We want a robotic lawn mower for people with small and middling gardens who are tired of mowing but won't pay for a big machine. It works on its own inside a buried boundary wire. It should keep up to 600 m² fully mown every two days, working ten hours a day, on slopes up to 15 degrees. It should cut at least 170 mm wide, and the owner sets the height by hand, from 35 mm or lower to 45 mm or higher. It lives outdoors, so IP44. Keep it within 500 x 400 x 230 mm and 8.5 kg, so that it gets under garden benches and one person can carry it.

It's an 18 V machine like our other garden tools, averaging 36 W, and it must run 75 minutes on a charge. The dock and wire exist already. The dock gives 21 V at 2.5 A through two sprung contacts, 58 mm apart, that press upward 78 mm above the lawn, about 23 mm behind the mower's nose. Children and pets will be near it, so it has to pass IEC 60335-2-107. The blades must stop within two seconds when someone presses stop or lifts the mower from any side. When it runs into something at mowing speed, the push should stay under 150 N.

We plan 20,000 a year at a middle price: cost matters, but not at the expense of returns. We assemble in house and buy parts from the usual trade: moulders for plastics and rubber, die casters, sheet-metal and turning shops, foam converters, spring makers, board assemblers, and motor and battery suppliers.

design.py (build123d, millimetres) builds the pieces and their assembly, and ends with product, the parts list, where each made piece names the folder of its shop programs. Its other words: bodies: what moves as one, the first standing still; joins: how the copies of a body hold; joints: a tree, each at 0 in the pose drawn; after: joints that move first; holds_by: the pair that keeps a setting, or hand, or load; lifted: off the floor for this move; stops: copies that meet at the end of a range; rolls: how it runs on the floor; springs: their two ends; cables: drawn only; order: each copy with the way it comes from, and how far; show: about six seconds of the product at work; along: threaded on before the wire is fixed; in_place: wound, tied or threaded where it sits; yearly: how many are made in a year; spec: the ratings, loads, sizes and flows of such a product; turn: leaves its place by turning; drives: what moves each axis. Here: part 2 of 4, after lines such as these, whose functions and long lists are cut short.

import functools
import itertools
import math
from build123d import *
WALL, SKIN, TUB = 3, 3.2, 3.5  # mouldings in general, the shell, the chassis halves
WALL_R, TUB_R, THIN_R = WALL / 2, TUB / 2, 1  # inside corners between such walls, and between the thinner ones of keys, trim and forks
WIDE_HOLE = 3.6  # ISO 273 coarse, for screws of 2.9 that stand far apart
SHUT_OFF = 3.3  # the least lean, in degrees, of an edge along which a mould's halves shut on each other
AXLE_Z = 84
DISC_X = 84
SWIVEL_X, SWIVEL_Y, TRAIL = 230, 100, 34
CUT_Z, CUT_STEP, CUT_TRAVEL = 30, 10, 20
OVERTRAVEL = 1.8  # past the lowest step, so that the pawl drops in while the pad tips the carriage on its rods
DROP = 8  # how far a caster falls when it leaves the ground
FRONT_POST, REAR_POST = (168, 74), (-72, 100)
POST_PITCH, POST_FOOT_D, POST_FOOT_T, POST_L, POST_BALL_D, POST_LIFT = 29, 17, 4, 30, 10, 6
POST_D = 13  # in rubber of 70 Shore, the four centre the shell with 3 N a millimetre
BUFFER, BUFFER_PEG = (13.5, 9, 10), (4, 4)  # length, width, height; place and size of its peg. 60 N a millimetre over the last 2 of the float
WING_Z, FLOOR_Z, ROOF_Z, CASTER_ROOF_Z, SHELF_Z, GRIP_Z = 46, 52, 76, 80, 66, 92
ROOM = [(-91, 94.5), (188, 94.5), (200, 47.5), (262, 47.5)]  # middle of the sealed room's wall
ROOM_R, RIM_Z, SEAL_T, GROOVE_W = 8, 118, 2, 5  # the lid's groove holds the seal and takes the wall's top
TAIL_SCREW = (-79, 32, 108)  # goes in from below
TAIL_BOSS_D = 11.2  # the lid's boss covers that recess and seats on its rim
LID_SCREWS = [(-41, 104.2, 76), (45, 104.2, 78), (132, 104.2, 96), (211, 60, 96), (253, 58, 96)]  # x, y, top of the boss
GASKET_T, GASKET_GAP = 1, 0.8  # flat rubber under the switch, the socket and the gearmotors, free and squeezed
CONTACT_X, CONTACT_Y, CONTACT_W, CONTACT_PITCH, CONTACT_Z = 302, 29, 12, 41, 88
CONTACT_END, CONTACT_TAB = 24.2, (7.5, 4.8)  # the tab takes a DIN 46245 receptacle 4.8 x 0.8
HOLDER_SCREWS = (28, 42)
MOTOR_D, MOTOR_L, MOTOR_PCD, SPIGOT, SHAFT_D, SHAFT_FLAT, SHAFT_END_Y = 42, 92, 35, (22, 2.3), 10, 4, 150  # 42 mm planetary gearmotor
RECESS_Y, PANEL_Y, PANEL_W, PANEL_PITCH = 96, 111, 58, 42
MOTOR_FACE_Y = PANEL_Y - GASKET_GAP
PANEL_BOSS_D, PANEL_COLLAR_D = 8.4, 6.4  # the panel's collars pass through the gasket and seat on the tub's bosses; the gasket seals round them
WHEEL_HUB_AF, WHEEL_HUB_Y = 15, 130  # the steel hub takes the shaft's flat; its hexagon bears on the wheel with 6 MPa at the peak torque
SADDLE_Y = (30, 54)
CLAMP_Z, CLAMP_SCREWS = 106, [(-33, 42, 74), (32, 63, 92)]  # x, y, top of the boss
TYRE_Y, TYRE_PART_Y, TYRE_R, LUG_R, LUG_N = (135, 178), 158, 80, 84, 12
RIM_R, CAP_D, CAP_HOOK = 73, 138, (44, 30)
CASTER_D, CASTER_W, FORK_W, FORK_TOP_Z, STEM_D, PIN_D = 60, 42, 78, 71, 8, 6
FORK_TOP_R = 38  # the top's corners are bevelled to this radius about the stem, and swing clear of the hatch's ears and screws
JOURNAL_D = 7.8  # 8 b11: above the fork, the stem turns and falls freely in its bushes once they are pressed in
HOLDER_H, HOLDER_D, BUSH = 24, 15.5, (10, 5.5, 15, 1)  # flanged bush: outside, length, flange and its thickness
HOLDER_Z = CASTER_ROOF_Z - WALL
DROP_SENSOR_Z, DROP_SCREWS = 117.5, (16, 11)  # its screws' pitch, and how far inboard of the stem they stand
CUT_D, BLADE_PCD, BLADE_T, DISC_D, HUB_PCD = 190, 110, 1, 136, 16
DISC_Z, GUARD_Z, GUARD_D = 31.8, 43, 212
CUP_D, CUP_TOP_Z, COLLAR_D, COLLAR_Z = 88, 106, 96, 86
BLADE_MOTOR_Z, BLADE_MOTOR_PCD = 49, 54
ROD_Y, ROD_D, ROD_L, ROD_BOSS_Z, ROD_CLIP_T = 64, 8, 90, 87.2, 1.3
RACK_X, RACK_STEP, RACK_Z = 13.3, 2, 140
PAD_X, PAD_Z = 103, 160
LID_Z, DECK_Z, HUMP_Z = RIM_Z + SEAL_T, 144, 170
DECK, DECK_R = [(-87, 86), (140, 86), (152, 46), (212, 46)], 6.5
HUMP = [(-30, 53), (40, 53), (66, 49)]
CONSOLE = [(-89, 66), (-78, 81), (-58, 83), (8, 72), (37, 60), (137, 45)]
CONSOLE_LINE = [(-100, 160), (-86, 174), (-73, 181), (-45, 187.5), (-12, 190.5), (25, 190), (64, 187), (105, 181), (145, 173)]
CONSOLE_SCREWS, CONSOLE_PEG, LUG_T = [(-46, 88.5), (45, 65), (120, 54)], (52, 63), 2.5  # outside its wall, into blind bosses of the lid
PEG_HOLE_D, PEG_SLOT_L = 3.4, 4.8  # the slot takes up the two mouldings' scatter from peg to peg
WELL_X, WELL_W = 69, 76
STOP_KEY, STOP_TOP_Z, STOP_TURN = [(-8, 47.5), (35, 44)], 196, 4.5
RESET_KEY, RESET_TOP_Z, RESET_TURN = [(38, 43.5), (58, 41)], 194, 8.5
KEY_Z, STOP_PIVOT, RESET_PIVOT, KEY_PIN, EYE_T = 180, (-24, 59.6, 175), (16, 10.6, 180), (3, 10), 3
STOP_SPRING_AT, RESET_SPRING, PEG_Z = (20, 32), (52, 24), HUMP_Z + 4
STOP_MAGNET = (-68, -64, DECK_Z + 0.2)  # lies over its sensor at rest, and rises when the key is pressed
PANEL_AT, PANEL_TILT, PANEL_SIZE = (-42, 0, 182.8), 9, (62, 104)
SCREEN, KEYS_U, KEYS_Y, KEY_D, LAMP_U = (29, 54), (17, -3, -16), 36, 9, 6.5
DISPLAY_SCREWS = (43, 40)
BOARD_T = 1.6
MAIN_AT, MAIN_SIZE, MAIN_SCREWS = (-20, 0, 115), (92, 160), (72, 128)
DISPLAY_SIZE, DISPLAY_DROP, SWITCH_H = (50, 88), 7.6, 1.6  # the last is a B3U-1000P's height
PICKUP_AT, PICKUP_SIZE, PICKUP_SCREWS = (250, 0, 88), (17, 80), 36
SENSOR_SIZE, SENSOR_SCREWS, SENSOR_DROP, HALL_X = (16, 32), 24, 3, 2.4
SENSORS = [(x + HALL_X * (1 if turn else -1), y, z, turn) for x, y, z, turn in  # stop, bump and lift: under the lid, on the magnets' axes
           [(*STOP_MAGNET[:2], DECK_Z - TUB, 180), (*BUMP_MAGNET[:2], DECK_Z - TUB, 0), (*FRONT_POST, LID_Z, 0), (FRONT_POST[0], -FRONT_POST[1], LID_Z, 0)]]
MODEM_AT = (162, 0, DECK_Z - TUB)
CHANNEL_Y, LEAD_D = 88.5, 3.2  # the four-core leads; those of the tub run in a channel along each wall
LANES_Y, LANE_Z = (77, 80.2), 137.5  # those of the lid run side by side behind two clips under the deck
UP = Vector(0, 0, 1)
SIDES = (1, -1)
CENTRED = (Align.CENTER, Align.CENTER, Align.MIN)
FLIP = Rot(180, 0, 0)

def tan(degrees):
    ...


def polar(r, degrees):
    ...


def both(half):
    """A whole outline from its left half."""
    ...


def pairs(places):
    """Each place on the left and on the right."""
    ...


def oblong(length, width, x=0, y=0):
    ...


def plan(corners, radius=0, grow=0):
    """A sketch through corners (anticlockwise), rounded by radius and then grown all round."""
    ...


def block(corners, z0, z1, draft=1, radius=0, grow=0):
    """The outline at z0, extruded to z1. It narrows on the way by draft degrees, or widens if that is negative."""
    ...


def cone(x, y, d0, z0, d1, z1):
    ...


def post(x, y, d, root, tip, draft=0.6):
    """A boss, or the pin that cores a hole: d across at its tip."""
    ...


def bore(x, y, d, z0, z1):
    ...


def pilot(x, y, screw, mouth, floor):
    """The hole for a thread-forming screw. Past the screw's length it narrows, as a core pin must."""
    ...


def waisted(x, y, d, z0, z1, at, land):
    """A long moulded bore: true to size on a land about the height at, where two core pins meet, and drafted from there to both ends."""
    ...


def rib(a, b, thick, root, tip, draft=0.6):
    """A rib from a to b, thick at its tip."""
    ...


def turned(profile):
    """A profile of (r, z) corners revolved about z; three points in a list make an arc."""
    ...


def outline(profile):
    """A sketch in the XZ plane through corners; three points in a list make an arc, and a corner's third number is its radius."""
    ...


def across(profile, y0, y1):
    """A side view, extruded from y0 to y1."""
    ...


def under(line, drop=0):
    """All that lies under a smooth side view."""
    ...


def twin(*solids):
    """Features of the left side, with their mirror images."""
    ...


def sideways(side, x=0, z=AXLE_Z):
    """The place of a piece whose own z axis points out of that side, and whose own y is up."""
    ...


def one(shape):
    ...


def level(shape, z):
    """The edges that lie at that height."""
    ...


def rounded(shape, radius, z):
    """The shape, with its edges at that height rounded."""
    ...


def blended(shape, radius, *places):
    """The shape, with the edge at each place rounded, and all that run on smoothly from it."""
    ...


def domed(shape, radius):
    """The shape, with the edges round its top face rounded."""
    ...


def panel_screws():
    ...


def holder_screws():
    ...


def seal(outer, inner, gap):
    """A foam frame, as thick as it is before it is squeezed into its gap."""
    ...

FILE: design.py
def make_motor_gasket():
    with BuildPart() as gasket:
        with BuildSketch():
            RectangleRounded(PANEL_PITCH + 10, PANEL_PITCH + 10, 3)
            Circle(SPIGOT[0] / 2, mode=Mode.SUBTRACT)
            with Locations(*motor_screws()):
                Circle(2.15, mode=Mode.SUBTRACT)
            with Locations(*panel_screws()):
                Circle(PANEL_COLLAR_D / 2, mode=Mode.SUBTRACT)
        extrude(amount=GASKET_T)
    return gasket.part


def make_buffer():
    length, width, height = BUFFER
    with BuildPart() as buffer:
        add(block(oblong(length, width, length / 2), 0, height, 0.6, 1))
        add(post(BUFFER_PEG[0], 0, BUFFER_PEG[1] - 0.4, height, 0), mode=Mode.SUBTRACT)
    return buffer.part


def make_battery_pad():
    return slab(16, 60, 7, 3)


CONTACT_T, CONTACT_FACE, CONTACT_DROP, CONTACT_BEND, CONTACT_R = 0.8, 22, 10, 65, 1.6


def contact_line():
    """Half of the contact's middle line, as (y, z)."""
    knee = CONTACT_FACE / 2 + CONTACT_DROP / tan(CONTACT_BEND)
    return [(CONTACT_FACE / 2, CONTACT_T / 2 - CONTACT_DROP), (knee, CONTACT_T / 2), (CONTACT_END, CONTACT_T / 2)]


def make_charging_contact():
    half = contact_line()
    with BuildPart() as contact:
        with BuildSketch(Plane.YZ):
            with BuildLine():
                FilletPolyline(*[(-y, z) for y, z in half[::-1]], *half, radius=CONTACT_R + CONTACT_T / 2)
            trace(line_width=CONTACT_T)
        extrude(amount=CONTACT_W / 2, both=True)
        with Locations((0, CONTACT_END + CONTACT_TAB[0] / 2)):
            Box(CONTACT_TAB[1], CONTACT_TAB[0], CONTACT_T, align=CENTRED)
        with Locations((0, CONTACT_PITCH / 2), (0, -CONTACT_PITCH / 2)):
            Hole(1.6)
    return contact.part


def make_port_cap():
    with BuildPart() as cap:
        add(turned([(7, 0), (9.5, 0), (9, -9), (3.5, -11), (3, -17), (1.4, -17), (1.5, -12), (0, -12), (0, -8), (7, -8)]))
        add(block(oblong(7, 9, 0, -12.5), 0, -1.5, 1, 1))
        add(cone(0, -17, 7, 0, 6.6, -6))
    return cap.part


# Drive. These pieces have their own z along the axle, counted from the middle of the mower.


def flatted(d, flat, z0, z1):
    """A round with one flat."""
    return bore(0, 0, d, z0, z1) & block(oblong(40, 40, flat - 20), z0, z1, 0)


def motor_screws():
    return [polar(MOTOR_PCD / 2, a) for a in range(0, 360, 90)]


def make_gearmotor():
    face, r = MOTOR_FACE_Y, MOTOR_D / 2
    end = face - MOTOR_L
    with BuildPart() as case:
        add(turned([(0, end), (r - 2, end), (r - 1, end + 1), (r - 1, end + 8), (r, end + 8), (r, face - 48), (r - 1, face - 48), (r - 1, face - 46), (r, face - 46), (r, face - 0.5),
                    (r - 0.5, face), (SPIGOT[0] / 2, face), (SPIGOT[0] / 2, face + SPIGOT[1]), (5.05, face + SPIGOT[1]), (5.05, face - 20), (0, face - 20)]))
        add([bore(x, y, 4, face - 9, face) for x, y in motor_screws()], mode=Mode.SUBTRACT)
    return case.part


def make_gearmotor_shaft():
    with BuildPart() as shaft:
        add([bore(0, 0, SHAFT_D, MOTOR_FACE_Y - 19.9, WHEEL_HUB_Y - 0.3), flatted(SHAFT_D, SHAFT_FLAT, WHEEL_HUB_Y - 0.3, SHAFT_END_Y)])
        add(bore(0, 0, 5, SHAFT_END_Y - 12, SHAFT_END_Y), mode=Mode.SUBTRACT)
    return shaft.part


def make_shaft_seal():
    with BuildPart() as ring:
        add(turned([(5.3, 0), (6.2, 0), (6.2, 3.5), (8, 3.5), (8, 0), (9.65, 0), (9.65, 5), (5.3, 5), (4.75, 1.2)]))
    return ring.part


def make_motor_panel():
    face, top = PANEL_Y, PANEL_Y + WALL
    with BuildPart() as panel:
        add(block(oblong(PANEL_W, PANEL_W), RECESS_Y + 1.5, top, 0.8, 3))
        add(block(oblong(PANEL_W, PANEL_W), RECESS_Y, face, 0.8, 3, -2.3), mode=Mode.SUBTRACT)
        add(cone(0, 0, 25.4, top - 1, 24, top + 5))
        add([bore(x, y, PANEL_COLLAR_D, MOTOR_FACE_Y, face) for x, y in panel_screws()])
        add([bore(0, 0, SPIGOT[0] + 0.1, face - 1, MOTOR_FACE_Y + SPIGOT[1] + 0.1), bore(0, 0, 12, face, top + 1), bore(0, 0, 19, top, top + 6)], mode=Mode.SUBTRACT)  # seat of a 10 x 19 x 5 shaft seal
        add([bore(x, y, 4.4, face - 1, top + 1) for x, y in motor_screws()] + [bore(x, y, 3.9, face - 1, top + 1) for x, y in panel_screws()], mode=Mode.SUBTRACT)
    return panel.part


def board_screws():
    return oblong(*MAIN_SCREWS, *MAIN_AT[:2])


def make_motor_clamp():
    top = CLAMP_Z + WALL
    wells = pairs(CLAMP_SCREWS)
    with BuildPart() as clamp:
        add(block(both([(-63, 72), (41, 72), (41, 53), (25, 45)]), top, CLAMP_Z, 1, 3))
        add(twin(*(rib((-22, y), (22, y), 1.6, top - 1, AXLE_Z + 11) - sideways(1) * bore(0, 0, MOTOR_D, 0, 100) for y in SADDLE_Y)))
        add([post(x, y, 12, top - 1, z) for x, y, z in wells] + [post(x, y, 6, top - 1, MAIN_AT[2]) for x, y in board_screws()])
        add(twin(*(rib(a, b, 1.4, top - 1, top + 3.5) for a, b in (((-56, 10), (16, 10)), ((-56, 57), (16, 57)), ((-50, 10), (-50, 57)), ((-15, 10), (10, 57)), ((10, 10), (-15, 57))))))
        add([post(x, y, 8.2, top + 5, z + WALL) for x, y, z in wells] + [bore(x, y, 3.9, z - 1, z + 4) for x, y, z in wells], mode=Mode.SUBTRACT)
        add([pilot(x, y, 2.9, MAIN_AT[2], CLAMP_Z - 0.1) for x, y in board_screws()], mode=Mode.SUBTRACT)
    return clamp.part


WEB_Y = SHAFT_END_Y  # inner face of the wheel's web
WEB_T = 3.5


def hexagon(af):
    return on_circle(af / math.cos(math.pi / 6), 6)


def make_wheel_hub():
    r, y = SHAFT_D / 2 + 0.05, WHEEL_HUB_Y
    with BuildPart() as hub:
        add(block(hexagon(WHEEL_HUB_AF), y, WEB_Y, 0, 1))
        add([flatted(2 * r, SHAFT_FLAT + 0.05, y, WEB_Y), turned([(0, y), (r + 0.6, y), (SHAFT_FLAT - 0.4, y + 1.2), (0, y + 1.2)])], mode=Mode.SUBTRACT)
    return hub.part


def make_wheel():
    inner, outer, web = TYRE_Y[0] + 1, TYRE_Y[1] - 5, WEB_Y + WEB_T
    hook_x, hook_y = CAP_HOOK
    with BuildPart() as wheel:
        add(turned([(0, 122), (10.9, 122), (11.3, WEB_Y, WALL_R), (RIM_R - 3, WEB_Y, WALL_R), (RIM_R - 2.8, inner), (RIM_R - 0.3, inner), (RIM_R, TYRE_PART_Y), (RIM_R - 0.2, outer), (RIM_R - 2.6, outer),
                    (RIM_R - 3, web, WALL_R), (0, web)]))
        web_rib = rib((9.8, 0), (RIM_R - 2, 0), 1.6, WEB_Y + 1, 122) & across([(0, 124), (12, 124), (26, 139), (RIM_R, 139), (RIM_R, 160), (0, 160)], -5, 5)
        add([Rot(0, 0, a) * web_rib for a in range(0, 360, 60)] + [Rot(0, 0, a) * rib((30, 0), (RIM_R - 2, 0), 1.8, WEB_Y + 1, 139) for a in range(30, 360, 60)])
        add(turned([(29, WEB_Y + 1), (29.15, 138.5), (31, 138.5), (31.15, WEB_Y + 1)]))
        add([rib(polar(63, a), polar(CAP_D / 2, a), 1.6, web - 1, outer + 3.4) for a in range(30, 360, 60)])  # the cap rests on these
        add([rib(polar(66, a), polar(RIM_R - 1.5, a), 1.4, web - 1, outer - 0.5) for a in range(30, 360, 60)])
        add([block(hexagon(WHEEL_HUB_AF), WHEEL_HUB_Y, WEB_Y, 0, 1), block(hexagon(WHEEL_HUB_AF), WHEEL_HUB_Y, 121, -2, 1), bore(0, 0, 5.4, 140, 160)], mode=Mode.SUBTRACT)
        add([block(oblong(5, 9, x - math.copysign(1.4, x), y), WEB_Y - 1, web + 1, -1) for x, y in oblong(2 * hook_x, hook_y)], mode=Mode.SUBTRACT)
    return wheel.part


def make_tyre():
    (inner, outer), mid = TYRE_Y, TYRE_PART_Y
    seat = [(CAP_D / 2 + 0.8, outer), (CAP_D / 2 + 0.7, outer - 3), (RIM_R - 2, outer - 3), (RIM_R - 2, outer - 5), (RIM_R - 0.2, outer - 5), (RIM_R, mid), (RIM_R - 0.3, inner + 1), (RIM_R - 2, inner + 1), (RIM_R - 2, inner)]
    outer_lug = across([(76, mid - 0.5), (LUG_R, mid - 0.5), (LUG_R - 0.4, 171), (81, 176.8), (74.5, 177.6), (76, 170)], -5, 5) & block(oblong(40, 5.4, 80), mid - 0.5, outer, 4)
    inner_lug = across([(76, mid + 0.5), (LUG_R, mid + 0.5), (LUG_R - 1, inner + 1), (76, inner + 1)], -5, 5) & block(oblong(40, 5.4, 80), mid + 0.5, inner, 3.5)
    with BuildPart() as tyre:
        add(turned([*seat, (TYRE_R - 1.5, inner), (TYRE_R - 0.6, inner + 1), (TYRE_R, mid), [(TYRE_R - 0.3, outer - 6), (TYRE_R - 2.1, outer - 1.7), (TYRE_R - 6.3, outer)]]))
        add([Rot(0, 0, 360 / LUG_N * k) * outer_lug for k in range(LUG_N)] + [Rot(0, 0, 360 / LUG_N * (k + 0.5)) * inner_lug for k in range(LUG_N)])
    return tyre.part


def cap_line(t=0):
    """Section of the cap's face, as (r, z), or of its back."""
    return [(r, z - t) for r, z in ((0, 181.5), (31.5, 181.5), (39, 178.3), (58, 180), (CAP_D / 2 - 1, 178.6))]


def make_wheel_cap():
    hook_x, hook_y = CAP_HOOK
    hook = across([(hook_x - 1, 177.5), (hook_x - 1, WEB_Y - 3.5), (hook_x + 0.6, WEB_Y - 3.5), (hook_x + 1.8, WEB_Y - 0.8), (hook_x + 1.8, WEB_Y - 0.05), (hook_x + 0.9, WEB_Y - 0.05),
                   (hook_x + 0.9, 176.2), (hook_x + 2, 176.2), (hook_x + 2, 177.5)], -5, 5)
    hook = (hook & block(oblong(20, 8, hook_x), 178, 140, 0.8)) - Pos(hook_x - 1, 0, 178) * Rot(0, -0.7, 0) * Solid.make_box(5, 20, 40, Plane((-5, -10, -39)))
    with BuildPart() as cap:
        add(turned([*cap_line(), (CAP_D / 2, 177.6), (CAP_D / 2, 176.4), (CAP_D / 2 - 1.5, 176.4), *cap_line(2.1)[-2::-1]]))
        add([Rot(0, 0, a) * Pos(0, s * hook_y / 2) * hook for a in (0, 180) for s in SIDES])
    return cap.part


# Casters. The fork has its own z on the swivel, and its wheel toward +x.

AXLE = CASTER_D / 2
STEM_Z, STEM_SEAT_Z = 55, 68  # underside of the stem's head, middle of its press fit


def fork_plan(width, front):
    return both([(-front, width / 2), (TRAIL + 30, width / 2)])

def fork_side(t=0):
    """Side view of the fork, or of the channel under its top."""
    if t:
        return [(-30, 10), (TRAIL - 7.2, 10), (TRAIL - 7.5, AXLE + 1, 2), (13, FORK_TOP_Z - t, 2), (-30, FORK_TOP_Z - t)]
    return [(-30, 58), (-6, 56), (TRAIL - 6, AXLE - 3), (TRAIL + 5, AXLE - 3), (TRAIL + 5, AXLE + 3), (16, FORK_TOP_Z), (-30, FORK_TOP_Z)]


def fork_gap(width):
    """The opening between the arms, behind the fork's top."""
    top = FORK_TOP_Z + 1
    return block(oblong(60, width, 42), 24, top, -0.6) & across([(12.2 + (top - 24) * tan(SHUT_OFF), 24), (80, 24), (80, top), (12.2, top)], -50, 50)


def make_caster_fork():
    gap, top = CASTER_W + 3, FORK_TOP_Z
    outer = lambda t, draft: block(fork_plan(FORK_W - 2 * t, 20 - t), 24, top + 1, draft, 27 - t)
    inner = lambda t, draft: block(fork_plan(gap + 7 + 2 * t, 10 + t), 24, top + 1, draft, 14 + t)
    with BuildPart() as fork:
        add(outer(0, 0.8) & across(fork_side(), -50, 50))
        channel = (outer(2.2, 0.8) - inner(2, -0.6)) & across(fork_side(WALL), -50, 50)
        channel = blended(channel, THIN_R, (-17, 0, top - WALL), (-12, 0, top - WALL))
        add([channel, blended(inner(0, 0.6) & across(fork_side(WALL), -50, 50), THIN_R, (-10, 0, top - WALL)), fork_gap(gap + 7)], mode=Mode.SUBTRACT)
        pocket = block(oblong(40, 7.6, 30, 32.4), AXLE, top + 1, -0.6) & across([(TRAIL - 7.5, AXLE + 7.2, 2), (60, AXLE + 7.2), (60, top + 1), (14.5, top + 1)], 0, 50)
        add(twin(blended(pocket, THIN_R, (22, 28, 51), (22, 37, 51))), mode=Mode.SUBTRACT)
        ribs = [rib(a, b, 1.4, top - 1, STEM_Z + 2.5) for a, b in (((0, -37.5), (0, 37.5)), ((-18.5, 0), (0, 0)), ((-14.5, 19), (-8, 16.4)), ((-14.5, -19), (-8, -16.4)))]
        add([post(0, 0, 14, top - 1, STEM_Z + STEM_HEAD[1]), post(0, 0, 13.9, top - 1, HOLDER_Z - BUSH[3])])
        fillet(fork.edges().sort_by_distance((7, 0, top - WALL))[0], THIN_R)
        add([r & across(fork_side(), -50, 50) for r in ribs])
        add([sideways(s, TRAIL, AXLE) * cone(0, 0, 14, gap / 2 + 1.5, 13.6, FORK_W / 2) for s in SIDES] + [sideways(s, TRAIL, AXLE) * bore(0, 0, 9, gap / 2 - 1, gap / 2 + 2) for s in SIDES])
        add([waisted(0, 0, STEM_D - 0.08, 50, 80, STEM_SEAT_Z, 12), sideways(1, TRAIL, AXLE) * bore(0, 0, PIN_D - 0.05, -40, 40)], mode=Mode.SUBTRACT)
        add([sideways(s, TRAIL, AXLE) * post(0, 0, 9.4, FORK_W / 2 + 1, PIN_L / 2, 1) for s in SIDES], mode=Mode.SUBTRACT)
        add(turned([(FORK_TOP_R - 1, top + 1), (FORK_TOP_R + 8, top - 8), (FORK_TOP_R + 8, top + 1)]), mode=Mode.SUBTRACT)
    return one(fork.part)


def make_caster_wheel_half():
    r, w = CASTER_D / 2, CASTER_W / 2
    with BuildPart() as half:
        add(turned([(PIN_D / 2 + 0.15, w - 5), (PIN_D / 2 + 0.4, w - 5), (PIN_D / 2 + 0.6, 0), (5.6, 0), (5.9, w - WALL), (r - 9, w - WALL), [(r - 7, w - 4.2), (r - 3.8, 8.5), (r - WALL, 0)], [(r, 0), (r - 1.4, 9.3), (r - 4.9, w - 2.8)], [(r - 4.9, w - 2.8), (r - 6.4, w - 0.8), (r - 8.8, w)], (PIN_D / 2 + 0.15, w)]))
        # the weld's tongue on one side, and on the other the groove that takes the second half's tongue
        add(Rot(0, 0, -75) * Solid.revolve(outline([(r - 2.1, 0.1), (r - 2, -0.8), (r - 1.5, -1.1), (r - 1, -0.8), (r - 0.9, 0.1)]), 150, Axis.Z))
        add(Rot(0, 0, 104) * Solid.revolve(outline([(r - 2.2, -0.1), (r - 2.1, 1.1), (r - 0.9, 1.1), (r - 0.8, -0.1)]), 152, Axis.Z), mode=Mode.SUBTRACT)
    return half.part


STEM_HEAD, STEM_GROOVE = (12, 2), (7, 0.95)
STEM_STEP_Z = STEM_SEAT_Z + 6  # a short cone leads from the journal into the press fit here
STEM_GROOVE_Z, STEM_TOP_Z = HOLDER_Z + HOLDER_H + BUSH[3] + DROP, DROP_SENSOR_Z - 2
STEM_MAGNET = (5, 3)  # 60 mT at its sensor on the ground, 10 (off) after 5 of the drop, 5 at its end


def stem_shank():
    """The ground part of the stem, as (r, z): the fork's seat, the cone and the journal."""
    return [(STEM_D / 2, STEM_Z + STEM_HEAD[1]), (STEM_D / 2, STEM_STEP_Z), (JOURNAL_D / 2, STEM_STEP_Z + 0.3), (JOURNAL_D / 2, STEM_TOP_Z - 0.6)]


def make_caster_stem():
    head, neck = STEM_HEAD[0] / 2, STEM_Z + STEM_HEAD[1]
    with BuildPart() as stem:
        add(turned([(0, STEM_Z), (head - 0.4, STEM_Z), (head, STEM_Z + 0.4), (head, neck), *stem_shank(), (STEM_D / 2 - 0.6, STEM_TOP_Z), (0, STEM_TOP_Z)]))
        add(tube(STEM_D + 1, STEM_GROOVE[0], STEM_GROOVE_Z, STEM_GROOVE_Z + STEM_GROOVE[1]), mode=Mode.SUBTRACT)  # for a DIN 6799 clip 7
        add(bore(0, 0, STEM_MAGNET[0] + 0.1, STEM_TOP_Z - STEM_MAGNET[1], STEM_TOP_Z), mode=Mode.SUBTRACT)
    return stem.part


PIN_L, PIN_HEAD, PIN_KNURL = 60, (8.5, 1.5), 7


def make_caster_pin():
    """Knurled under its head, where it is pressed into the fork."""
    r, end, (head, high) = PIN_D / 2, PIN_L / 2, PIN_HEAD
    with BuildPart() as pin:
        add(turned([(0, -end), (r - 0.6, -end), (r, 0.6 - end), (r, end), (head / 2, end), (head / 2, end + high - 0.4), (head / 2 - 0.4, end + high), (0, end + high)]))
    return pin.part


def make_caster_holder():
    seat, deep = BUSH[0] / 2 - 0.05, BUSH[1] - BUSH[3] + 0.5  # tight at either end of the moulding's scatter
    with BuildPart() as holder:
        add(block(oblong(HOLDER_SCREWS[0] + 11, HOLDER_SCREWS[1] + 11), WALL, 0, 1, 5.5))
        add(cone(0, 0, HOLDER_D, 1, HOLDER_D - 0.5, HOLDER_H))
        add(turned([(0, 0), (seat + 0.4, 0), (seat, 0.5), (seat, deep), (seat - 0.7, deep), (seat - 0.4, HOLDER_H - deep), (seat, HOLDER_H - deep), (seat, HOLDER_H - 0.5),
                    (seat + 0.4, HOLDER_H), (0, HOLDER_H)]), mode=Mode.SUBTRACT)  # seats of two flanged bushes 8 x 10
        with Locations(*holder_screws()):
            Hole(1.95)
    return holder.part


# Cutter. These pieces have their own z on the disc's axis, at the lowest cut.

BLADE_L = (CUT_D - BLADE_PCD) / 2
BLADE = [(-9, 4.5), (-1, 8.5), (BLADE_L - 0.1, 3)]
BEVEL, BLADE_EDGE, BLADE_HOLE_D = 25, 0.2, 5.7
HUB_D, HUB_BORE, HUB_TOP_Z = 26, 7, BLADE_MOTOR_Z - 1.5  # the motor's 8 mm shaft is stepped to 7
SET_SCREW_Z, SET_FLAT = 43, 3  # the set screw on its flat carries the torque
HUB_WASHER_Z, HUB_RECESS_D = 38, 9.6  # an end screw draws the hub against the shaft's shoulder, and the disc shuts that screw in
INSERT_L = 6
SET_SCREW = Pos(0, 0, SET_SCREW_Z) * Rot(0, 90, 0)


def on_circle(d, count, first=0):
    return [polar(d / 2, first + 360 / count * k) for k in range(count)]


def make_blade():
    (x0, y0), (x1, y1) = BLADE[1:]
    edge = Plane((x0, y0, BLADE_EDGE), x_dir=(x1 - x0, y1 - y0, 0), z_dir=UP) * Rot(-BEVEL, 0, 0)
    with BuildPart() as blade:
        extrude(plan(both(BLADE), 0.8), BLADE_T)
        add(twin(edge * Solid.make_box(70, 10, 5, Plane((-15, -7, 0)))), mode=Mode.SUBTRACT)
        Hole(BLADE_HOLE_D / 2)
    return blade.part


def make_blade_screw():
    """M4 with a shoulder, which leaves the blade free."""
    with BuildPart() as screw:
        add(turned([(0, -6), (1.6, -6), (2, -5.6), (2, 0), (2.75, 0), (2.75, DISC_Z - CUT_Z), (4.75, DISC_Z - CUT_Z), [(4.75, 2.6), (2.9, 3.9), (0, 4.3)]]))
        add([block(oblong(a, b), 4.4, 2.4, 10) for a, b in ((5.6, 1.2), (1.2, 5.6))], mode=Mode.SUBTRACT)
    return screw.part


def make_disc():
    z, top, r = DISC_Z, DISC_Z + 3, DISC_D / 2
    rings = [p for at in (25, 35, 40) for p in ((at - 0.7, z + 0.6), (at - 0.5, z), (at + 0.5, z), (at + 0.7, z + 0.6))]
    with BuildPart() as disc:
        add(turned([(0, z + 0.6), *rings, (44, z + 0.6), (45, z), (r - 0.8, z), (r, z + 0.8), (r - 0.1, z + 5.5), (r - 2, z + 5.5), (r - 2.2, top),
                    (17.6, top), (17.4, GUARD_Z - 2), (16, GUARD_Z - 2), (15.8, top), (14.4, top), (14.3, top + 1.5), (13.5, top + 1.5), (HUB_D / 2 + 0.1, top + 1), (HUB_D / 2 + 0.1, top), (0, top)]))
        add([post(x, y, 10, top - 1, z + INSERT_L + 2.7) for x, y in on_circle(BLADE_PCD, 3)])
        add([Rot(0, 0, a) * rib((26, 0), (r - 1.5, 0), 1.6, top - 1, top + 2.4) for a in range(30, 360, 60)])
        add([bore(x, y, 5, z, z + INSERT_L + 1.2) for x, y in on_circle(BLADE_PCD, 3)], mode=Mode.SUBTRACT)  # for M4 heat-set inserts, with room for the melt
        add(block(hexagon(36), z + 1, z, 10, 8) - block(hexagon(33.4), z + 1, z - 1, -10, 7))
        add([post(x, y, 3.4, z, z + 1.6, 10) for x, y in on_circle(27, 3)], mode=Mode.SUBTRACT)
        add([bore(x, y, 7, 20, 50) for x, y in on_circle(120, 3, 60)] + [bore(x, y, 4.4, 20, 50) for x, y in on_circle(HUB_PCD, 3, 60)], mode=Mode.SUBTRACT)
    return disc.part


def make_hub():
    z, r, seat = DISC_Z + 3, HUB_D / 2, HUB_BORE / 2
    with BuildPart() as hub:
        add(turned([(seat, HUB_WASHER_Z), (HUB_RECESS_D / 2, HUB_WASHER_Z), (HUB_RECESS_D / 2, z), (r - 0.5, z), (r, z + 0.5), (r, HUB_TOP_Z - 0.5), (r - 0.5, HUB_TOP_Z), (seat + 0.4, HUB_TOP_Z), (seat, HUB_TOP_Z - 0.4)]))
        add([bore(x, y, 4, z, HUB_TOP_Z) for x, y in on_circle(HUB_PCD, 3, 60)] + [SET_SCREW * bore(0, 0, 4, 0, r)], mode=Mode.SUBTRACT)
    return hub.part


def make_blade_motor_stator():
    z = BLADE_MOTOR_Z
    with BuildPart() as stator:
        add(turned([(4.1, z), (33, z), (34, z + 1), (34, z + 8), (28, z + 8), (28, z + 23), (4.1, z + 23)]))
        add(Rot(0, 0, LEAD_ANGLE) * block(oblong(8, BLADE_LEAD_D - 0.4, 36.8), z + 0.5, z + 7, 0))  # the lead's outlet
        add([bore(x, y, 4, z, z + 6.5) for x, y in on_circle(BLADE_MOTOR_PCD, 6)], mode=Mode.SUBTRACT)
    return stator.part


def make_blade_motor_rotor():
    z, end, seat = BLADE_MOTOR_Z, HUB_WASHER_Z + 0.3, HUB_BORE / 2 - 0.01
    with BuildPart() as rotor:
        add(turned([(0, end), (seat - 0.3, end), (seat, end + 0.3), (seat, HUB_TOP_Z), (4, HUB_TOP_Z), (4, z + 23.2), (28.4, z + 23.2), (28.4, z + 9.5), (34.5, z + 9.5), (34.5, z + 25.5), (32.5, z + 27.5), (0, z + 27.5)]))
        add([block(oblong(2, 8, SET_FLAT + 1), SET_SCREW_Z - 2.2, SET_SCREW_Z + 2.2, 0), bore(0, 0, 4, end, end + 10)], mode=Mode.SUBTRACT)
    return rotor.part


def guard_line(t=0):
    """Section of the guard's underside, or of its top, as (r, z)."""
    r, rim = GUARD_D / 2, CUT_Z - 5
    return [(14, GUARD_Z + t), (r - 15 + 0.7 * t, GUARD_Z + t, WALL_R + t), (r - 5.5 + t, rim + 8 + t / 3), (r - 2.5 + t, rim)]


def make_guard():
    front = block([(0, 0), polar(130, -52), (130, -100), (130, 100), polar(130, 52)], 20, 50, 1) - cone(0, 0, 158, 20, 157, 50)
    front = fillet(front.edges().filter_by(lambda e: abs((e @ 0 - e @ 1).Z) > 20 and math.hypot(e.center().X, e.center().Y) < 85), 16)
    with BuildPart() as guard:
        add(turned([*guard_line(), *guard_line(WALL)[::-1]]))
        add(turned([(19.3, GUARD_Z + 1), (19.5, GUARD_Z - 5), (21, GUARD_Z - 5), (21.2, GUARD_Z + 1)]))  # labyrinth
        fillet(level(guard.part, GUARD_Z).filter_by(lambda edge: 19 < edge.radius < 22), THIN_R)
        add([front, cone(74, 0, 8, GUARD_Z, 5, GUARD_Z + 1.2)], mode=Mode.SUBTRACT)
        window = turned([(0, 20), (GUARD_D / 2 - 5.9, 20), (GUARD_D / 2 - 5.6, 36.4), (GUARD_D / 2, 36.4), (GUARD_D / 2, 50), (0, 50)])
        add(block(oblong(100, 220, -104), 20, 50, 1) & window, mode=Mode.SUBTRACT)
        add([bore(x, y, 4.4, 40, 50) for x, y in on_circle(BLADE_MOTOR_PCD, 3)] + [bore(x, y, 8.4, 40, 50) for x, y in on_circle(BLADE_MOTOR_PCD, 3, 60)], mode=Mode.SUBTRACT)
    return guard.part


CUP_SCREWS = on_circle(CUP_D + 14, 4, 45)
O_RING, O_RING_GROOVE = (61, 1.5), 1.15  # seals the motor's face, outside its screws
LEAD_R, LEAD_ANGLE, BLADE_LEAD_D = 38.5, 150, 5.2  # where the blade motor's lead goes down the cup


def make_motor_cup():
    r, z = CUP_D / 2, GUARD_Z + WALL
    with BuildPart() as cup:
        add(turned([(14, z), (r - 0.6, z, THIN_R + WALL), (r, CUP_TOP_Z), (r - 2.2, CUP_TOP_Z), (r - 2.8, BLADE_MOTOR_Z, THIN_R + 0.2), (14, BLADE_MOTOR_Z)]))
        add([Rot(0, 0, a) * block(oblong(13.5, 11, r + 5.5), CUP_TOP_Z, CUP_TOP_Z - WALL, 1, 0) for a in range(45, 360, 90)])
        add([Rot(0, 0, LEAD_ANGLE) * rib((36, y), (r - 2.2, y), 1.2, BLADE_MOTOR_Z - 1, 82) for y in (s * (BLADE_LEAD_D / 2 + 0.8) for s in SIDES)])  # these hold the lead, and keep it off the rotor
        add(tube(O_RING[0] + 3.7, O_RING[0] - 0.5, BLADE_MOTOR_Z - O_RING_GROOVE, BLADE_MOTOR_Z + 1), mode=Mode.SUBTRACT)
        add([bore(x, y, 4.4, 40, 50) for x, y in on_circle(BLADE_MOTOR_PCD, 6)] + [bore(x, y, 3.3, 100, 110) for x, y in CUP_SCREWS], mode=Mode.SUBTRACT)
    return cup.part


ROD_CLIP_Z = DECK_Z - TUB - ROD_CLIP_T  # the clips keep the carriage on its springs until the lid backs them
ROD_TUBE_Z = ROD_CLIP_Z - CUT_TRAVEL
ROD_PLAY = 0.7  # the right tube is a slot, so much longer each way
COLUMN, COLUMN_TOP_Z = oblong(20, 34, PAD_X - DISC_X), PAD_Z - 2.2
PAD_SCREW = Pos(PAD_X - DISC_X + 11.3, 0, PAD_Z - 6.2) * Rot(0, 90, 0)  # from the front, under the trim


def rack_foot():
    """Side view of the rack's underside, which reaches back over the main board."""
    return [(RACK_X - DISC_X + 0.2, RACK_Z - CUT_STEP), (RACK_X - DISC_X + 0.5, RACK_Z - CUT_STEP - 2), (-55, RACK_Z - CUT_STEP - 5), (-49.5, CUP_TOP_Z)]


def rod_bore(play):
    """Section by section, a tube's bore: true to size about the plate, drafted to both ends, with a lead-in below."""
    d, low = ROD_D + 0.2, ROD_BOSS_Z + OVERTRAVEL
    rows = [(low - 1, d + 2.4), (low + 0.6, d + 0.2), (CUP_TOP_Z - 7.5, d), (CUP_TOP_Z + 7.5, d), (ROD_TUBE_Z + 1, d + 0.14)]
    section = lambda d: SlotOverall(d + 2 * play, d, rotation=90, mode=Mode.PRIVATE) if play else Circle(d / 2, mode=Mode.PRIVATE)
    return Solid.make_loft([(Pos(0, 0, z) * section(d)).wire() for z, d in rows], True)


def make_carriage():
    z, top, x = CUP_TOP_Z, CUP_TOP_Z + WALL, RACK_X - DISC_X
    stairs = [*rack_foot(), (-47, z), (-46, z + 1), (9.5, z + 1), (9.5, top + 10), (-26, top + 10), (x + 12, RACK_Z + 4), (x + 2 * RACK_STEP + 0.1, RACK_Z + 4), (x + 2 * RACK_STEP, RACK_Z),
              (x + RACK_STEP + 0.15, RACK_Z - 0.2), (x + RACK_STEP, RACK_Z - CUT_STEP)]
    bores = [Pos(0, ROD_Y) * rod_bore(0), Pos(0, -ROD_Y) * rod_bore(ROD_PLAY)]
    with BuildPart() as carriage:
        add([cone(0, 0, CUP_D + 10, z, CUP_D + 9.9, top), block(oblong(22, 2 * ROD_Y + 22), z, top, 1, 9)] + [cone(a, b, 11, z, 10.9, top) for a, b in CUP_SCREWS])
        add([post(0, s * ROD_Y, 12.4, z + 1, end) for s in SIDES for end in (ROD_BOSS_Z + OVERTRAVEL, ROD_TUBE_Z)] + [post(a, b, 6, z + 1, z + 10) for a, b in CUP_SCREWS])
        add([across(stairs, -20, 20) & rib((x - 5, y), (12, y), 2.4, z, RACK_Z + 5) for y in (-4, 4)])
        add(domed(block(COLUMN, z + 1, COLUMN_TOP_Z, 0.6, 3), THIN_R + 0.2))
        fillet([carriage.edges().sort_by_distance(place)[0] for place in pairs([(9, 2.4, top + 5), (9, 5.6, top + 5)])], THIN_R)
        fillet([carriage.edges().sort_by_distance(place)[0] for place in ((-20, 2.4, top), (-20, 5.6, top), *pairs([(0, ROD_Y + 6.3, top)]))], THIN_R)
        add([rib((4.4 * s, 3 - ROD_Y), (4.4 * s, ROD_Y - 3), 1.6, z + 1, ROD_TUBE_Z - 1) for s in SIDES])  # these carry the springs' push from tube to tube
        add(domed(block(COLUMN, z - 1, COLUMN_TOP_Z - 2.2, 0.6, 4, -2.2), THIN_R), mode=Mode.SUBTRACT)
        add(rib((PAD_X - DISC_X - 1, 0), (PAD_X - DISC_X + 8.5, 0), 5.8, COLUMN_TOP_Z - 1, PAD_Z - 9.1))
        add(PAD_SCREW * pilot(0, 0, 2.9, -1.75, -10.4), mode=Mode.SUBTRACT)
        add(Rot(0, 0, LEAD_ANGLE) * block(oblong(20, BLADE_LEAD_D + 0.2, LEAD_R + 7), z - 1, top + 1, -1, 1.5), mode=Mode.SUBTRACT)  # the motor's lead is laid in from the side
        add(bores + [pilot(a, b, 2.9, z, z + 8.5) for a, b in CUP_SCREWS], mode=Mode.SUBTRACT)
    return carriage.part


def make_height_pad():
    size = oblong(38, 64, PAD_X - DISC_X)
    with BuildPart() as pad:
        add(block(size, PAD_Z - 11, PAD_Z, 3, 3))
        chamfer(pad.edges().group_by(Axis.Z)[-1], 0.8)
        add(rounded(block(size, PAD_Z - 12, COLUMN_TOP_Z, 3, 4, -2) - block(COLUMN, PAD_Z - 9, PAD_Z - 1, -0.6, 3, 1.4), THIN_R, COLUMN_TOP_Z), mode=Mode.SUBTRACT)
        add([rib((PAD_X - DISC_X + k, -16), (PAD_X - DISC_X + k, 16), 1.4, PAD_Z - 1, PAD_Z + 0.7, 10) for k in (-13, -9, -5)])
        add([domed(block(COLUMN, PAD_Z - 11, COLUMN_TOP_Z, 0.6, 3, -0.3), THIN_R), PAD_SCREW * bore(0, 0, 3.3, -3, 1), PAD_SCREW * bore(0, 0, 6.2, 0, 12)], mode=Mode.SUBTRACT)
    return pad.part


BELLOWS_T, CUFF_T, CUFF_GRIP = 0.85, 1.8, 0.3  # the cuffs are stretched by the last on the radius
FOLD_R, FOLD_PITCH, FOLD_N = (46, 54), 4.5, 3
CUFF_R = (COLLAR_D / 2 - CUFF_GRIP, CUP_D / 2 - CUFF_GRIP - 0.1)
TIE_W, TIE_Z = 3.6, (COLLAR_Z - 5, CUP_TOP_Z - 7.45)


def bellows_line(share):
    """Section of the bellows as (r, z), that share of the way from its inside to its outside."""
    t, z = share * BELLOWS_T, COLLAR_Z + 1.3
    (root, crest), (low, high) = (r + t for r in FOLD_R), (r + share * CUFF_T for r in CUFF_R)
    folds = [(r, z + k * FOLD_PITCH + h) for k in range(FOLD_N) for r, h in ((crest, -t), (crest, 0.8 + t), (root, 1.4 + t), (root, FOLD_PITCH - 0.6 - t))][:-2]
    return [(low, COLLAR_Z - 6), (low, z - 0.5 - t), *folds, (high, folds[-1][1] + 0.7), (high, CUP_TOP_Z - WALL - 0.3)]


def make_bellows():  # of 45 Shore
    with BuildPart() as bellows:
        add(turned([*bellows_line(0), *bellows_line(1)[::-1]]))
    return bellows.part


def cable_tie(cuff):
    r = cuff + CUFF_T - 0.2
    with BuildPart() as tie:
        add([tube(2 * r + 2.2, 2 * r, 0, TIE_W), block(oblong(4, 5.5, r + 2.5), 0, TIE_W + 0.8, 0)])
    return tie.part


def coil(outer, wire, length):
    """A coil spring, as a tube of its fitted length."""
    with BuildPart() as spring:
        Cylinder(outer / 2, length, align=CENTRED)
        Hole(outer / 2 - wire)
    return spring.part


# outside, wire, fitted length, free length, active coils
LIFT_SPRING = (16, 1.1, CUP_TOP_Z - ROOF_Z - TUB, 100, 14)  # the pair lifts with 41 N at the lowest cut, and with 30 at the highest against 7 of weight, 5 of the bellows and 4 of the wiper
STOP_SPRING = (7, 0.5, STOP_TOP_Z - 2.2 - HUMP_Z, 33, 11)
KEY_SPRING = (6, 0.45, RESET_TOP_Z - 2.2 - HUMP_Z, 27, 12)


def make_lift_spring():
    return coil(*LIFT_SPRING[:3])


def make_stop_spring():
    return coil(*STOP_SPRING[:3])


def make_reset_spring():
    return coil(*KEY_SPRING[:3])


# Upper chassis and console

PANEL = Pos(*PANEL_AT) * Rot(0, -PANEL_TILT, 0)  # the keypad's face
PANEL_T = 2


def below_panel(depth):
    return PANEL * Solid.make_box(300, 300, 100, Plane((-150, -150, -100 - depth)))


def display_hump(t):
    return block(oblong(60.5, 103.4, PANEL_AT[0] + 0.6), 190, DECK_Z - 4, -1, 4, -t - 0.2)


@functools.cache
def lid_body(t):
    """The upper chassis, or the room in it."""
    low = RIM_Z - 0.8 - t
    edge_r, root_r = (TUB_R, WALL) if t == TUB else (WALL, TUB_R)
    flange = block(both(ROOM), low, LID_Z + TUB - t, 1 if t else -1, ROOM_R, 6 - t)
    deck = domed(block(both(DECK), RIM_Z, DECK_Z - t, 2, DECK_R, -t), edge_r)
    hump = domed(block(both(HUMP), DECK_Z - 6, HUMP_Z - t, 1, DECK_R, 0.3 - t), edge_r)
    body = blended(flange + deck, root_r, (DECK[0][0] + t, 0, LID_Z + TUB - t))
    return blended(body + hump + (display_hump(t) & below_panel(PANEL_T + 1.5 + t)), root_r, (-72 + t, 0, DECK_Z - t), (-11 - t, 0, HUMP_Z - t), (HUMP[-1][0] - t, 0, DECK_Z - t))


def post_seats():
    return pairs([FRONT_POST, REAR_POST])


def sensor_screws():
    return [(x, y + s * SENSOR_SCREWS / 2, z) for x, y, z, *turn in [*SENSORS, MODEM_AT] for s in SIDES]


PAWL_SLOT, COLUMN_SLOT = oblong(7.6, 17, RESET_PIVOT[0] - 0.8), [(x + DISC_X, y) for x, y in COLUMN]
PAWL_POCKET, COLUMN_POCKET, POCKET_DEPTH = 1.2, 1.8, 3  # the foam wipers lie on ledges this far out
PAWL_WIPER_Z = RESET_PIVOT[2] - 6.4  # close under the pivot, where the pawl hardly moves
FRAME_SCREWS, FRAME_T = pairs([(PAD_X, 24.5)]), 1.5
SEAT_Z = LID_Z + TUB + POST_LIFT + POST_FOOT_T  # the posts' caps lie here


def pin_places():
    """Each key pin's outer end, with z pointing into the key."""
    return [sideways(s, x, z) * Pos(0, 0, y + 0.4 + EYE_T) * FLIP for x, y, z in (STOP_PIVOT, RESET_PIVOT) for s in SIDES]


def eye(x, y, z, root):
    """The lid's lug for a key pin."""
    side = across([(x - 9, root - 1), (x + 9, root - 1), [(x + 4.3, z + 1), (x, z + 4.4), (x - 4.3, z + 1)]], y - 2, y + 8)
    return side & rib((x - 10, y + 0.6 + EYE_T / 2), (x + 10, y + 0.6 + EYE_T / 2), EYE_T - 0.4, root - 1, z + 5, 0.55)


def make_upper_chassis():
    top, wells, rod_top = LID_Z + TUB, pairs(LID_SCREWS), ROOF_Z + TUB + ROD_L
    groove = lambda grow, draft: block(both(ROOM), RIM_Z - 0.8, LID_Z + 1, draft, ROOM_R, grow)
    with BuildPart() as lid:
        add(lid_body(0))
        add([cone(x, y, 13.6, top, 13.5, LID_Z) for x, y, z in wells] + twin(block(oblong(42, 21.5, *REAR_POST), top, LID_Z, 1, 5)))
        add(lid_body(TUB), mode=Mode.SUBTRACT)
        add(groove(-GROOVE_W / 2 - 0.4, -8) - groove(-GROOVE_W / 2 - 1.6, 1))  # the inner lip of the seal's groove
        add([post(x, y, 11.6, top - 1, z) for x, y, z in wells] + [post(x, y, TAIL_BOSS_D, DECK_Z - 1, z) for x, y, z in pairs([TAIL_SCREW])])
        add([rib((x - 2.5, y), (x - 6, y), 4, DECK_Z - 1, LID_Z + 0.5) for x, y, z in pairs([TAIL_SCREW])])
        # seats of the shell posts
        add([post(x, y, POST_FOOT_D + 3.8, top - 1, SEAT_Z) for x, y in post_seats()] + [post(x + s * POST_PITCH / 2, y, 6, top - 1, SEAT_Z) for x, y in post_seats() for s in SIDES])
        add([post(x, y, POST_FOOT_D + 0.4, SEAT_Z + 1, top) for x, y in post_seats()], mode=Mode.SUBTRACT)
        add([rib((x - a, y - b), (x + a, y + b), 1.8, top - 1, top + POST_LIFT) for x, y in pairs([REAR_POST]) for a, b in ((9.4, 0), (0, 9.4))])
        # eyes of the keys, pegs of their springs, the console's bosses, collars, sockets of the guide rods, bosses of the sensors and clips of their leads
        add(twin(eye(*STOP_PIVOT, DECK_Z), eye(*RESET_PIVOT, HUMP_Z), rib((STOP_PIVOT[0], 52), (STOP_PIVOT[0], STOP_PIVOT[1] + 2), 2, DECK_Z - 1, HUMP_Z - 4)))
        add([post(x, y, d, HUMP_Z - 1, PEG_Z) for x, y, d in pairs([(*STOP_SPRING_AT, 4.4), (*RESET_SPRING, 4)])])
        add(twin(*(solid for x, y in CONSOLE_SCREWS[:1] for solid in (post(x, y, 5.8, top - 1, DECK_Z), rib((x, y), (x, y - 4.5), 5, top - 1, DECK_Z)))))
        add([post(x, y, 5.8, DECK_Z - 1, DECK_Z - 10) for x, y in pairs(CONSOLE_SCREWS[1:])])
        add([post(x, y, 2.8, DECK_Z - 1, DECK_Z + LUG_T + 1.5, 3) for x, y in pairs([CONSOLE_PEG])])
        add(twin(*(rib((x - 4, LANES_Y[0] - LEAD_D / 2 - 0.8), (x + 4, LANES_Y[0] - LEAD_D / 2 - 0.8), 1.4, DECK_Z - 1, LANE_Z - 3) for x in (66, 102))))
        add([block(PAWL_SLOT, HUMP_Z - 1, PAWL_WIPER_Z + POCKET_DEPTH, 1, 1, PAWL_POCKET + 1.8), block(COLUMN_SLOT, DECK_Z - 1, DECK_Z + POCKET_DEPTH, 1, 3, COLUMN_POCKET + 1.8)])
        add([post(x, y, 5, DECK_Z - 1, DECK_Z + POCKET_DEPTH) for x, y in FRAME_SCREWS] + [post(DISC_X, s * ROD_Y, 12.6, DECK_Z - 1, rod_top + 4) for s in SIDES])
        add([post(x, y, 5, z + 1, z - SENSOR_DROP) for x, y, z in sensor_screws()])
        holes = [post(x, y, 7.8, top + 1, z + WALL) for x, y, z in wells] + [bore(x, y, 3.9, z - 1, z + 4) for x, y, z in wells]
        holes += [pilot(x, y, 3.5, z, DECK_Z - TUB) for x, y, z in pairs([TAIL_SCREW])]
        holes += [pilot(x + s * POST_PITCH / 2, y, 2.9, SEAT_Z, top) for x, y in post_seats() for s in SIDES] + [pilot(x, y, 2.2, z - SENSOR_DROP, z + 2.5) for x, y, z in sensor_screws()]
        holes += [block(PAWL_SLOT, HUMP_Z - 4, PAWL_WIPER_Z + 1, 1, 1), block(PAWL_SLOT, PAWL_WIPER_Z, PAWL_WIPER_Z + 4, -1, 1, PAWL_POCKET)] + [pilot(x, y, 2.2, DECK_Z + POCKET_DEPTH, DECK_Z - 2.5) for x, y in FRAME_SCREWS]
        holes += [block(COLUMN_SLOT, DECK_Z - 4, DECK_Z + 1, 1, 3, 0.5), block(COLUMN_SLOT, DECK_Z, DECK_Z + 4, -1, 3, COLUMN_POCKET)]
        holes += [display_hump(4.2) & Pos(0, 0, 165) * Solid.make_box(300, 300, 40, Plane((-150, -150, 0))) - below_panel(PANEL_T + 5)]
        holes += [Pos(DISC_X, s * ROD_Y) * turned([(0, 140), (5.4, 140), (4.5, DECK_Z - 2), (4.1, rod_top - 6), (4.1, rod_top + 1.6), (0, rod_top + 1.6)]) for s in SIDES]
        holes += [pilot(x, y, 2.9, DECK_Z, top) for x, y in pairs(CONSOLE_SCREWS[:1])] + [pilot(x, y, 2.9, DECK_Z, DECK_Z - 8) for x, y in pairs(CONSOLE_SCREWS[1:])]
        holes += [at * bore(0, 0, KEY_PIN[0] + 0.2, -1, EYE_T + 0.3) for at in pin_places()]
        add(holes, mode=Mode.SUBTRACT)
    return one(lid.part)


def make_pawl_wiper():
    return seal(plan(PAWL_SLOT, 1, PAWL_POCKET + 0.3), plan(oblong(4.2, 14.3, RESET_PIVOT[0] - 0.55)), 2)


def make_column_wiper():
    return seal(plan(COLUMN_SLOT, 3, COLUMN_POCKET + 0.2), plan(COLUMN_SLOT, 3, -0.6), 1.7)

def make_wiper_frame():
    with BuildPart() as frame:
        add(block(oblong(28, 56, PAD_X), 0, FRAME_T, 1, 5))
        add(block(COLUMN_SLOT, -1, FRAME_T + 1, -1, 3, 0.4), mode=Mode.SUBTRACT)
        with Locations(*FRAME_SCREWS):
            Hole(1.25)
    return frame.part


def console_body(t):
    """The console, or the room in it."""
    return block(both(CONSOLE), DECK_Z - t, 200, 1, 8, 0.6 - t + t * tan(1)) & under(CONSOLE_LINE, t * 1.05)


def well(t):
    """The well of the height pad, grown by t."""
    return across([(WELL_X - t, 200), (WELL_X - t, 186), (WELL_X + 9 - t, 172 - t / 2), (WELL_X + 10 - t, 140), (160, 140), (160, 200)], -60, 60) & block(oblong(200, WELL_W, 100), 186, 139, 3, 0, t).fuse(block(oblong(200, WELL_W, 100), 186, 200, -3, 0, t))


def panel_opening(t):
    return block(oblong(PANEL_SIZE[0] - 6.5, PANEL_SIZE[1] - 8, PANEL_AT[0]), 170, 200, -3, 2, t - 0.7)


def key_opening():
    return block(both([(STOP_KEY[0][0] - 2.6, STOP_KEY[0][1] + 0.9), (RESET_KEY[1][0] + 2.6, RESET_KEY[1][1] + 0.7)]), 175, 200, -1, 2)


def console_drains():
    return twin(*(block(oblong(8, 16, x, y), DECK_Z - 1, DECK_Z + 3, 3) for x, y in ((-12, 75), (98, 50))))


def make_console():
    with BuildPart() as console:
        add(console_body(0))
        fillet(console.faces().sort_by(SortBy.AREA).filter_by(lambda f: f.center().Z > 180)[-1].edges(), 2)
        add(domed(console_body(WALL), WALL_R) - well(2.2) - (panel_opening(2.2) - below_panel(0)), mode=Mode.SUBTRACT)
        foot = blended(console_body(0) + block(oblong(300, 220), DECK_Z, DECK_Z + LUG_T, 0), THIN_R, (CONSOLE[0][0], 0, DECK_Z + LUG_T)) - console_body(WALL / 2)
        lugs = [block(oblong(length, 12, x + shift, y - 2), DECK_Z, DECK_Z + 2 * LUG_T, 1, 2) for (x, y), length, shift in zip(CONSOLE_SCREWS, (10, 16, 10), (0, 3, 0))]
        add([lug & foot for lug in twin(*lugs)])
        add([well(0), panel_opening(0), key_opening(), PANEL * block(oblong(*PANEL_SIZE), -6, 0, 12, 4, 1.5)], mode=Mode.SUBTRACT)
        add([bore(x, y, WIDE_HOLE, DECK_Z - 1, DECK_Z + LUG_T) for x, y in pairs(CONSOLE_SCREWS)] + console_drains(), mode=Mode.SUBTRACT)
        with BuildSketch(Plane.XY.offset(DECK_Z)):  # a hole for the left peg and a slot for the right one
            with Locations(CONSOLE_PEG):
                Circle(PEG_HOLE_D / 2)
            with Locations((CONSOLE_PEG[0], -CONSOLE_PEG[1])):
                SlotOverall(PEG_SLOT_L, PEG_HOLE_D, rotation=90)
        extrude(amount=LUG_T + THIN_R, mode=Mode.SUBTRACT)
        add([rib((x, -w), (x, w), 0.9, 200, 150, 0) - under(CONSOLE_LINE, 0.5) for x, w in ((-75, 70), (-85, 62))] +
            [rib((-75, y), (-85, y), 0.9, 200, 150, 0) - under(CONSOLE_LINE, 0.45) for y in range(-54, 55, 12)], mode=Mode.SUBTRACT)  # frames of the warning strip
    return one(console.part)


def key_cap(corners, top):
    with BuildPart() as cap:
        add(block(both(corners), KEY_Z, top, 1.5, 2.5))
        fillet(cap.edges().group_by(Axis.Z)[-1], 1.5)
        add(domed(block(both(corners), KEY_Z - 1, top - 2.2, 1.5, 3.5, -1.9), THIN_R), mode=Mode.SUBTRACT)
    return cap.part


def pin_holes(x, y, z):
    """The blind seats of a key's two pins."""
    r, floor = KEY_PIN[0] / 2 - 0.04, y + 0.4 + EYE_T - KEY_PIN[1]
    return [sideways(s, x, z) * turned([(0, floor), (r, floor), (r, y - 0.4), (r + 0.4, y), (r + 0.4, y + 1), (0, y + 1)]) for s in SIDES]


def peg_end(x, pivot, turn):
    """A key's spring peg ends here, so that it meets the lid's at the end of the stroke."""
    return round(PEG_Z + (x + 2 - pivot[0]) * math.sin(math.radians(turn)), 1)


def arm_line():
    """Side view of the upper edge of the stop key's arms."""
    return [(-100, KEY_Z - 9), (STOP_MAGNET[0] + 8, KEY_Z - 9), (STOP_PIVOT[0] - 6, KEY_Z), (100, KEY_Z)]


def make_stop_key():
    (x, y, z), (tail_x, tail_y, magnet_z) = STOP_PIVOT, STOP_MAGNET
    arms = twin(rib((x - 4, y - 3.6), (6, y - 3.6), 2.8, KEY_Z, z - 4), block(oblong(9, 7.8, x, y - 3.7), KEY_Z, z - 4, 1, 1))
    arms += [rib((x - 3, 3.6 - y), (tail_x + 3, tail_y + 0.5), 2.8, KEY_Z, z - 10) & across([(-100, z - 10), (x - 20, z - 10), (x, z - 4), (x, KEY_Z), (-100, KEY_Z)], -80, 0)]
    arms += [post(tail_x, tail_y, 9, KEY_Z, DECK_Z)]  # rests on the lid
    with BuildPart() as key:
        add(key_cap(STOP_KEY, STOP_TOP_Z))
        add(twin(block(oblong(11, 12.6, 0.5, y - 8.4), KEY_Z, KEY_Z + 3, 1, 1)))
        add([arm & across([*arm_line(), (100, 100), (-100, 100)], -80, 80) for arm in arms])
        add([post(a, b, 4.4, STOP_TOP_Z - 1, peg_end(a, STOP_PIVOT, STOP_TURN)) for a, b in pairs([STOP_SPRING_AT])])
        add([bore(tail_x, tail_y, 6.1, DECK_Z, magnet_z + 3), post(tail_x, tail_y, 4.6, DECK_Z, KEY_Z - 11.2), *pin_holes(*STOP_PIVOT), stop_key_notch()], mode=Mode.SUBTRACT)
    return key.part


def stop_key_notch():
    """Room for the reset key's arms"""
    return block(oblong(8, 20, STOP_KEY[1][0] - 1), KEY_Z - 1, KEY_Z + 10.6, 3)


def make_reset_key():
    (x, y, z), tip = RESET_PIVOT, RACK_X + 2 * RACK_STEP - 0.05
    pawl = across([(tip - 2.3, RACK_Z - 0.17), (tip, RACK_Z + 0.01), (tip + 0.5, z), (tip - 4.2, z)], -20, 20) & block(oblong(30, 14, tip), RACK_Z - 1, z, -0.6)
    with BuildPart() as key:
        add(key_cap(RESET_KEY, RESET_TOP_Z))
        add([sideways(1, x, z) * bore(0, 0, 6.6, -y, y), pawl, *twin(rib((x, 6.5), (RESET_KEY[0][0] + 1.5, 6.5), 2.2, z, z + 6))])
        add([post(a, b, 3.6, RESET_TOP_Z - 1, peg_end(a, RESET_PIVOT, RESET_TURN)) for a, b in pairs([RESET_SPRING])])
        add(pin_holes(*RESET_PIVOT), mode=Mode.SUBTRACT)
        add([block(oblong(2.2, w, x), RESET_TOP_Z - 0.7, RESET_TOP_Z + 1, -5) for x, w in ((47, 22), (51.5, 16))], mode=Mode.SUBTRACT)
    return key.part


def display_screws():
    return oblong(*DISPLAY_SCREWS)


def make_display_panel():
    with BuildPart() as panel:
        add(block(oblong(*PANEL_SIZE), -PANEL_T, 0, 1, 4))
        add([post(x, y, 4.6, -1, BOARD_T - DISPLAY_DROP) for x, y in display_screws()])
        add([pilot(x, y, 2.2, BOARD_T - DISPLAY_DROP, -0.6) for x, y in display_screws()], mode=Mode.SUBTRACT)
        add([block(oblong(*SCREEN, 0.5), -3, 1, 0, 1), block(oblong(*SCREEN, 0.5), -1, 1, 0, 1, 2)], mode=Mode.SUBTRACT)
        add([bore(u, s * KEYS_Y, d + 0.4, -3, 1) for s in SIDES for u, d in [*((u, KEY_D) for u in KEYS_U), (LAMP_U, 3)]], mode=Mode.SUBTRACT)
    return panel.part


def make_display_window():
    with BuildPart() as window:
        extrude(plan(oblong(*SCREEN, 0.5), 1, 1.85), 1)
    return window.part


MAT_FOOT = BOARD_T - DISPLAY_DROP - 0.5  # the board squeezes the mat by this half millimetre


def make_key_mat():
    """Three keys and a lamp's pip, on a skin that seals them."""
    foot, size = MAT_FOOT, oblong(48, 14.4, 0.5)
    with BuildPart() as mat:
        add(block(size, foot, -PANEL_T, 1, 2))
        add(block(size, foot, -PANEL_T - 0.6, 1, 2, -1.2), mode=Mode.SUBTRACT)  # leaves a thin skin 1.5 wide round each key, for its stroke of 0.35
        add([turned([(0, -2.5), (d / 2, -2.5), (d / 2, 0.2), (d / 2 - 0.6, 0.7), (0, 0.7)]).moved(Pos(u, 0)) for u, d in [*((u, KEY_D) for u in KEYS_U), (LAMP_U, 3)]])
        add([post(u, 0, 3, -2.5, BOARD_T - DISPLAY_DROP + SWITCH_H + 0.2) for u in KEYS_U])  # these press the switches
    return mat.part


def make_shell_post():
    r, foot = POST_BALL_D / 2, POST_FOOT_D / 2
    neck = polar(r, -50)
    with BuildPart() as stalk:
        add(turned([(0, 3), (2.8, 3), (2.8, 0), (foot, 0), (foot, POST_FOOT_T), (POST_D / 2, POST_FOOT_T), (POST_D / 2, 18), [(neck[0], POST_L + neck[1]), (r, POST_L), (0, POST_L + r)]]))
    return stalk.part


def make_post_cap():
    with BuildPart() as cap:
        add(block(oblong(POST_PITCH + 8, 21), 0, 2, 1, 8))
        with Locations((POST_PITCH / 2, 0), (-POST_PITCH / 2, 0)):
            Hole(1.65)
        Hole(POST_D / 2 + 0.25)  # guides a front post as it rises
    return cap.part


def make_ball_socket():
    with BuildPart() as socket:
        add([block(oblong(POST_PITCH + 8, 10), -5, -2.5, 1, 4), cone(0, 0, 15, -5, 14.7, 3)])
        add(turned([(0, -5), (5, -5), (4.2, -3.6), (4.2, -2.8), (5.05, -1.2), (5.15, 3), (0, 3)]), mode=Mode.SUBTRACT)
        with Locations((POST_PITCH / 2, 0), (-POST_PITCH / 2, 0)):
            Hole(1.65)
    return socket.part


# Boards


def board(size, holes, d):
    with BuildPart() as laminate:
        with BuildSketch():
            RectangleRounded(*size, 2)
            with Locations(*holes):
                Circle(d / 2, mode=Mode.SUBTRACT)
        extrude(amount=BOARD_T)
    return laminate.part


def make_main_board():
    return board(MAIN_SIZE, oblong(*MAIN_SCREWS), 3.2)


def make_display_board():
    return board(DISPLAY_SIZE, display_screws(), 2.4)


def make_pickup_board():
    return board(PICKUP_SIZE, [(0, s * PICKUP_SCREWS / 2) for s in SIDES], 3.2)


def make_sensor_board():
    return board(SENSOR_SIZE, [(0, s * SENSOR_SCREWS / 2) for s in SIDES], 2.4)


# Bought units and standard parts


def slab(length, width, height, radius=1):
    with BuildPart() as unit:
        with BuildSketch():
            RectangleRounded(length, width, radius)
        extrude(amount=height)
    return unit.part


def lathed(profile):
    with BuildPart() as unit:
        add(turned(profile))
    return unit.part
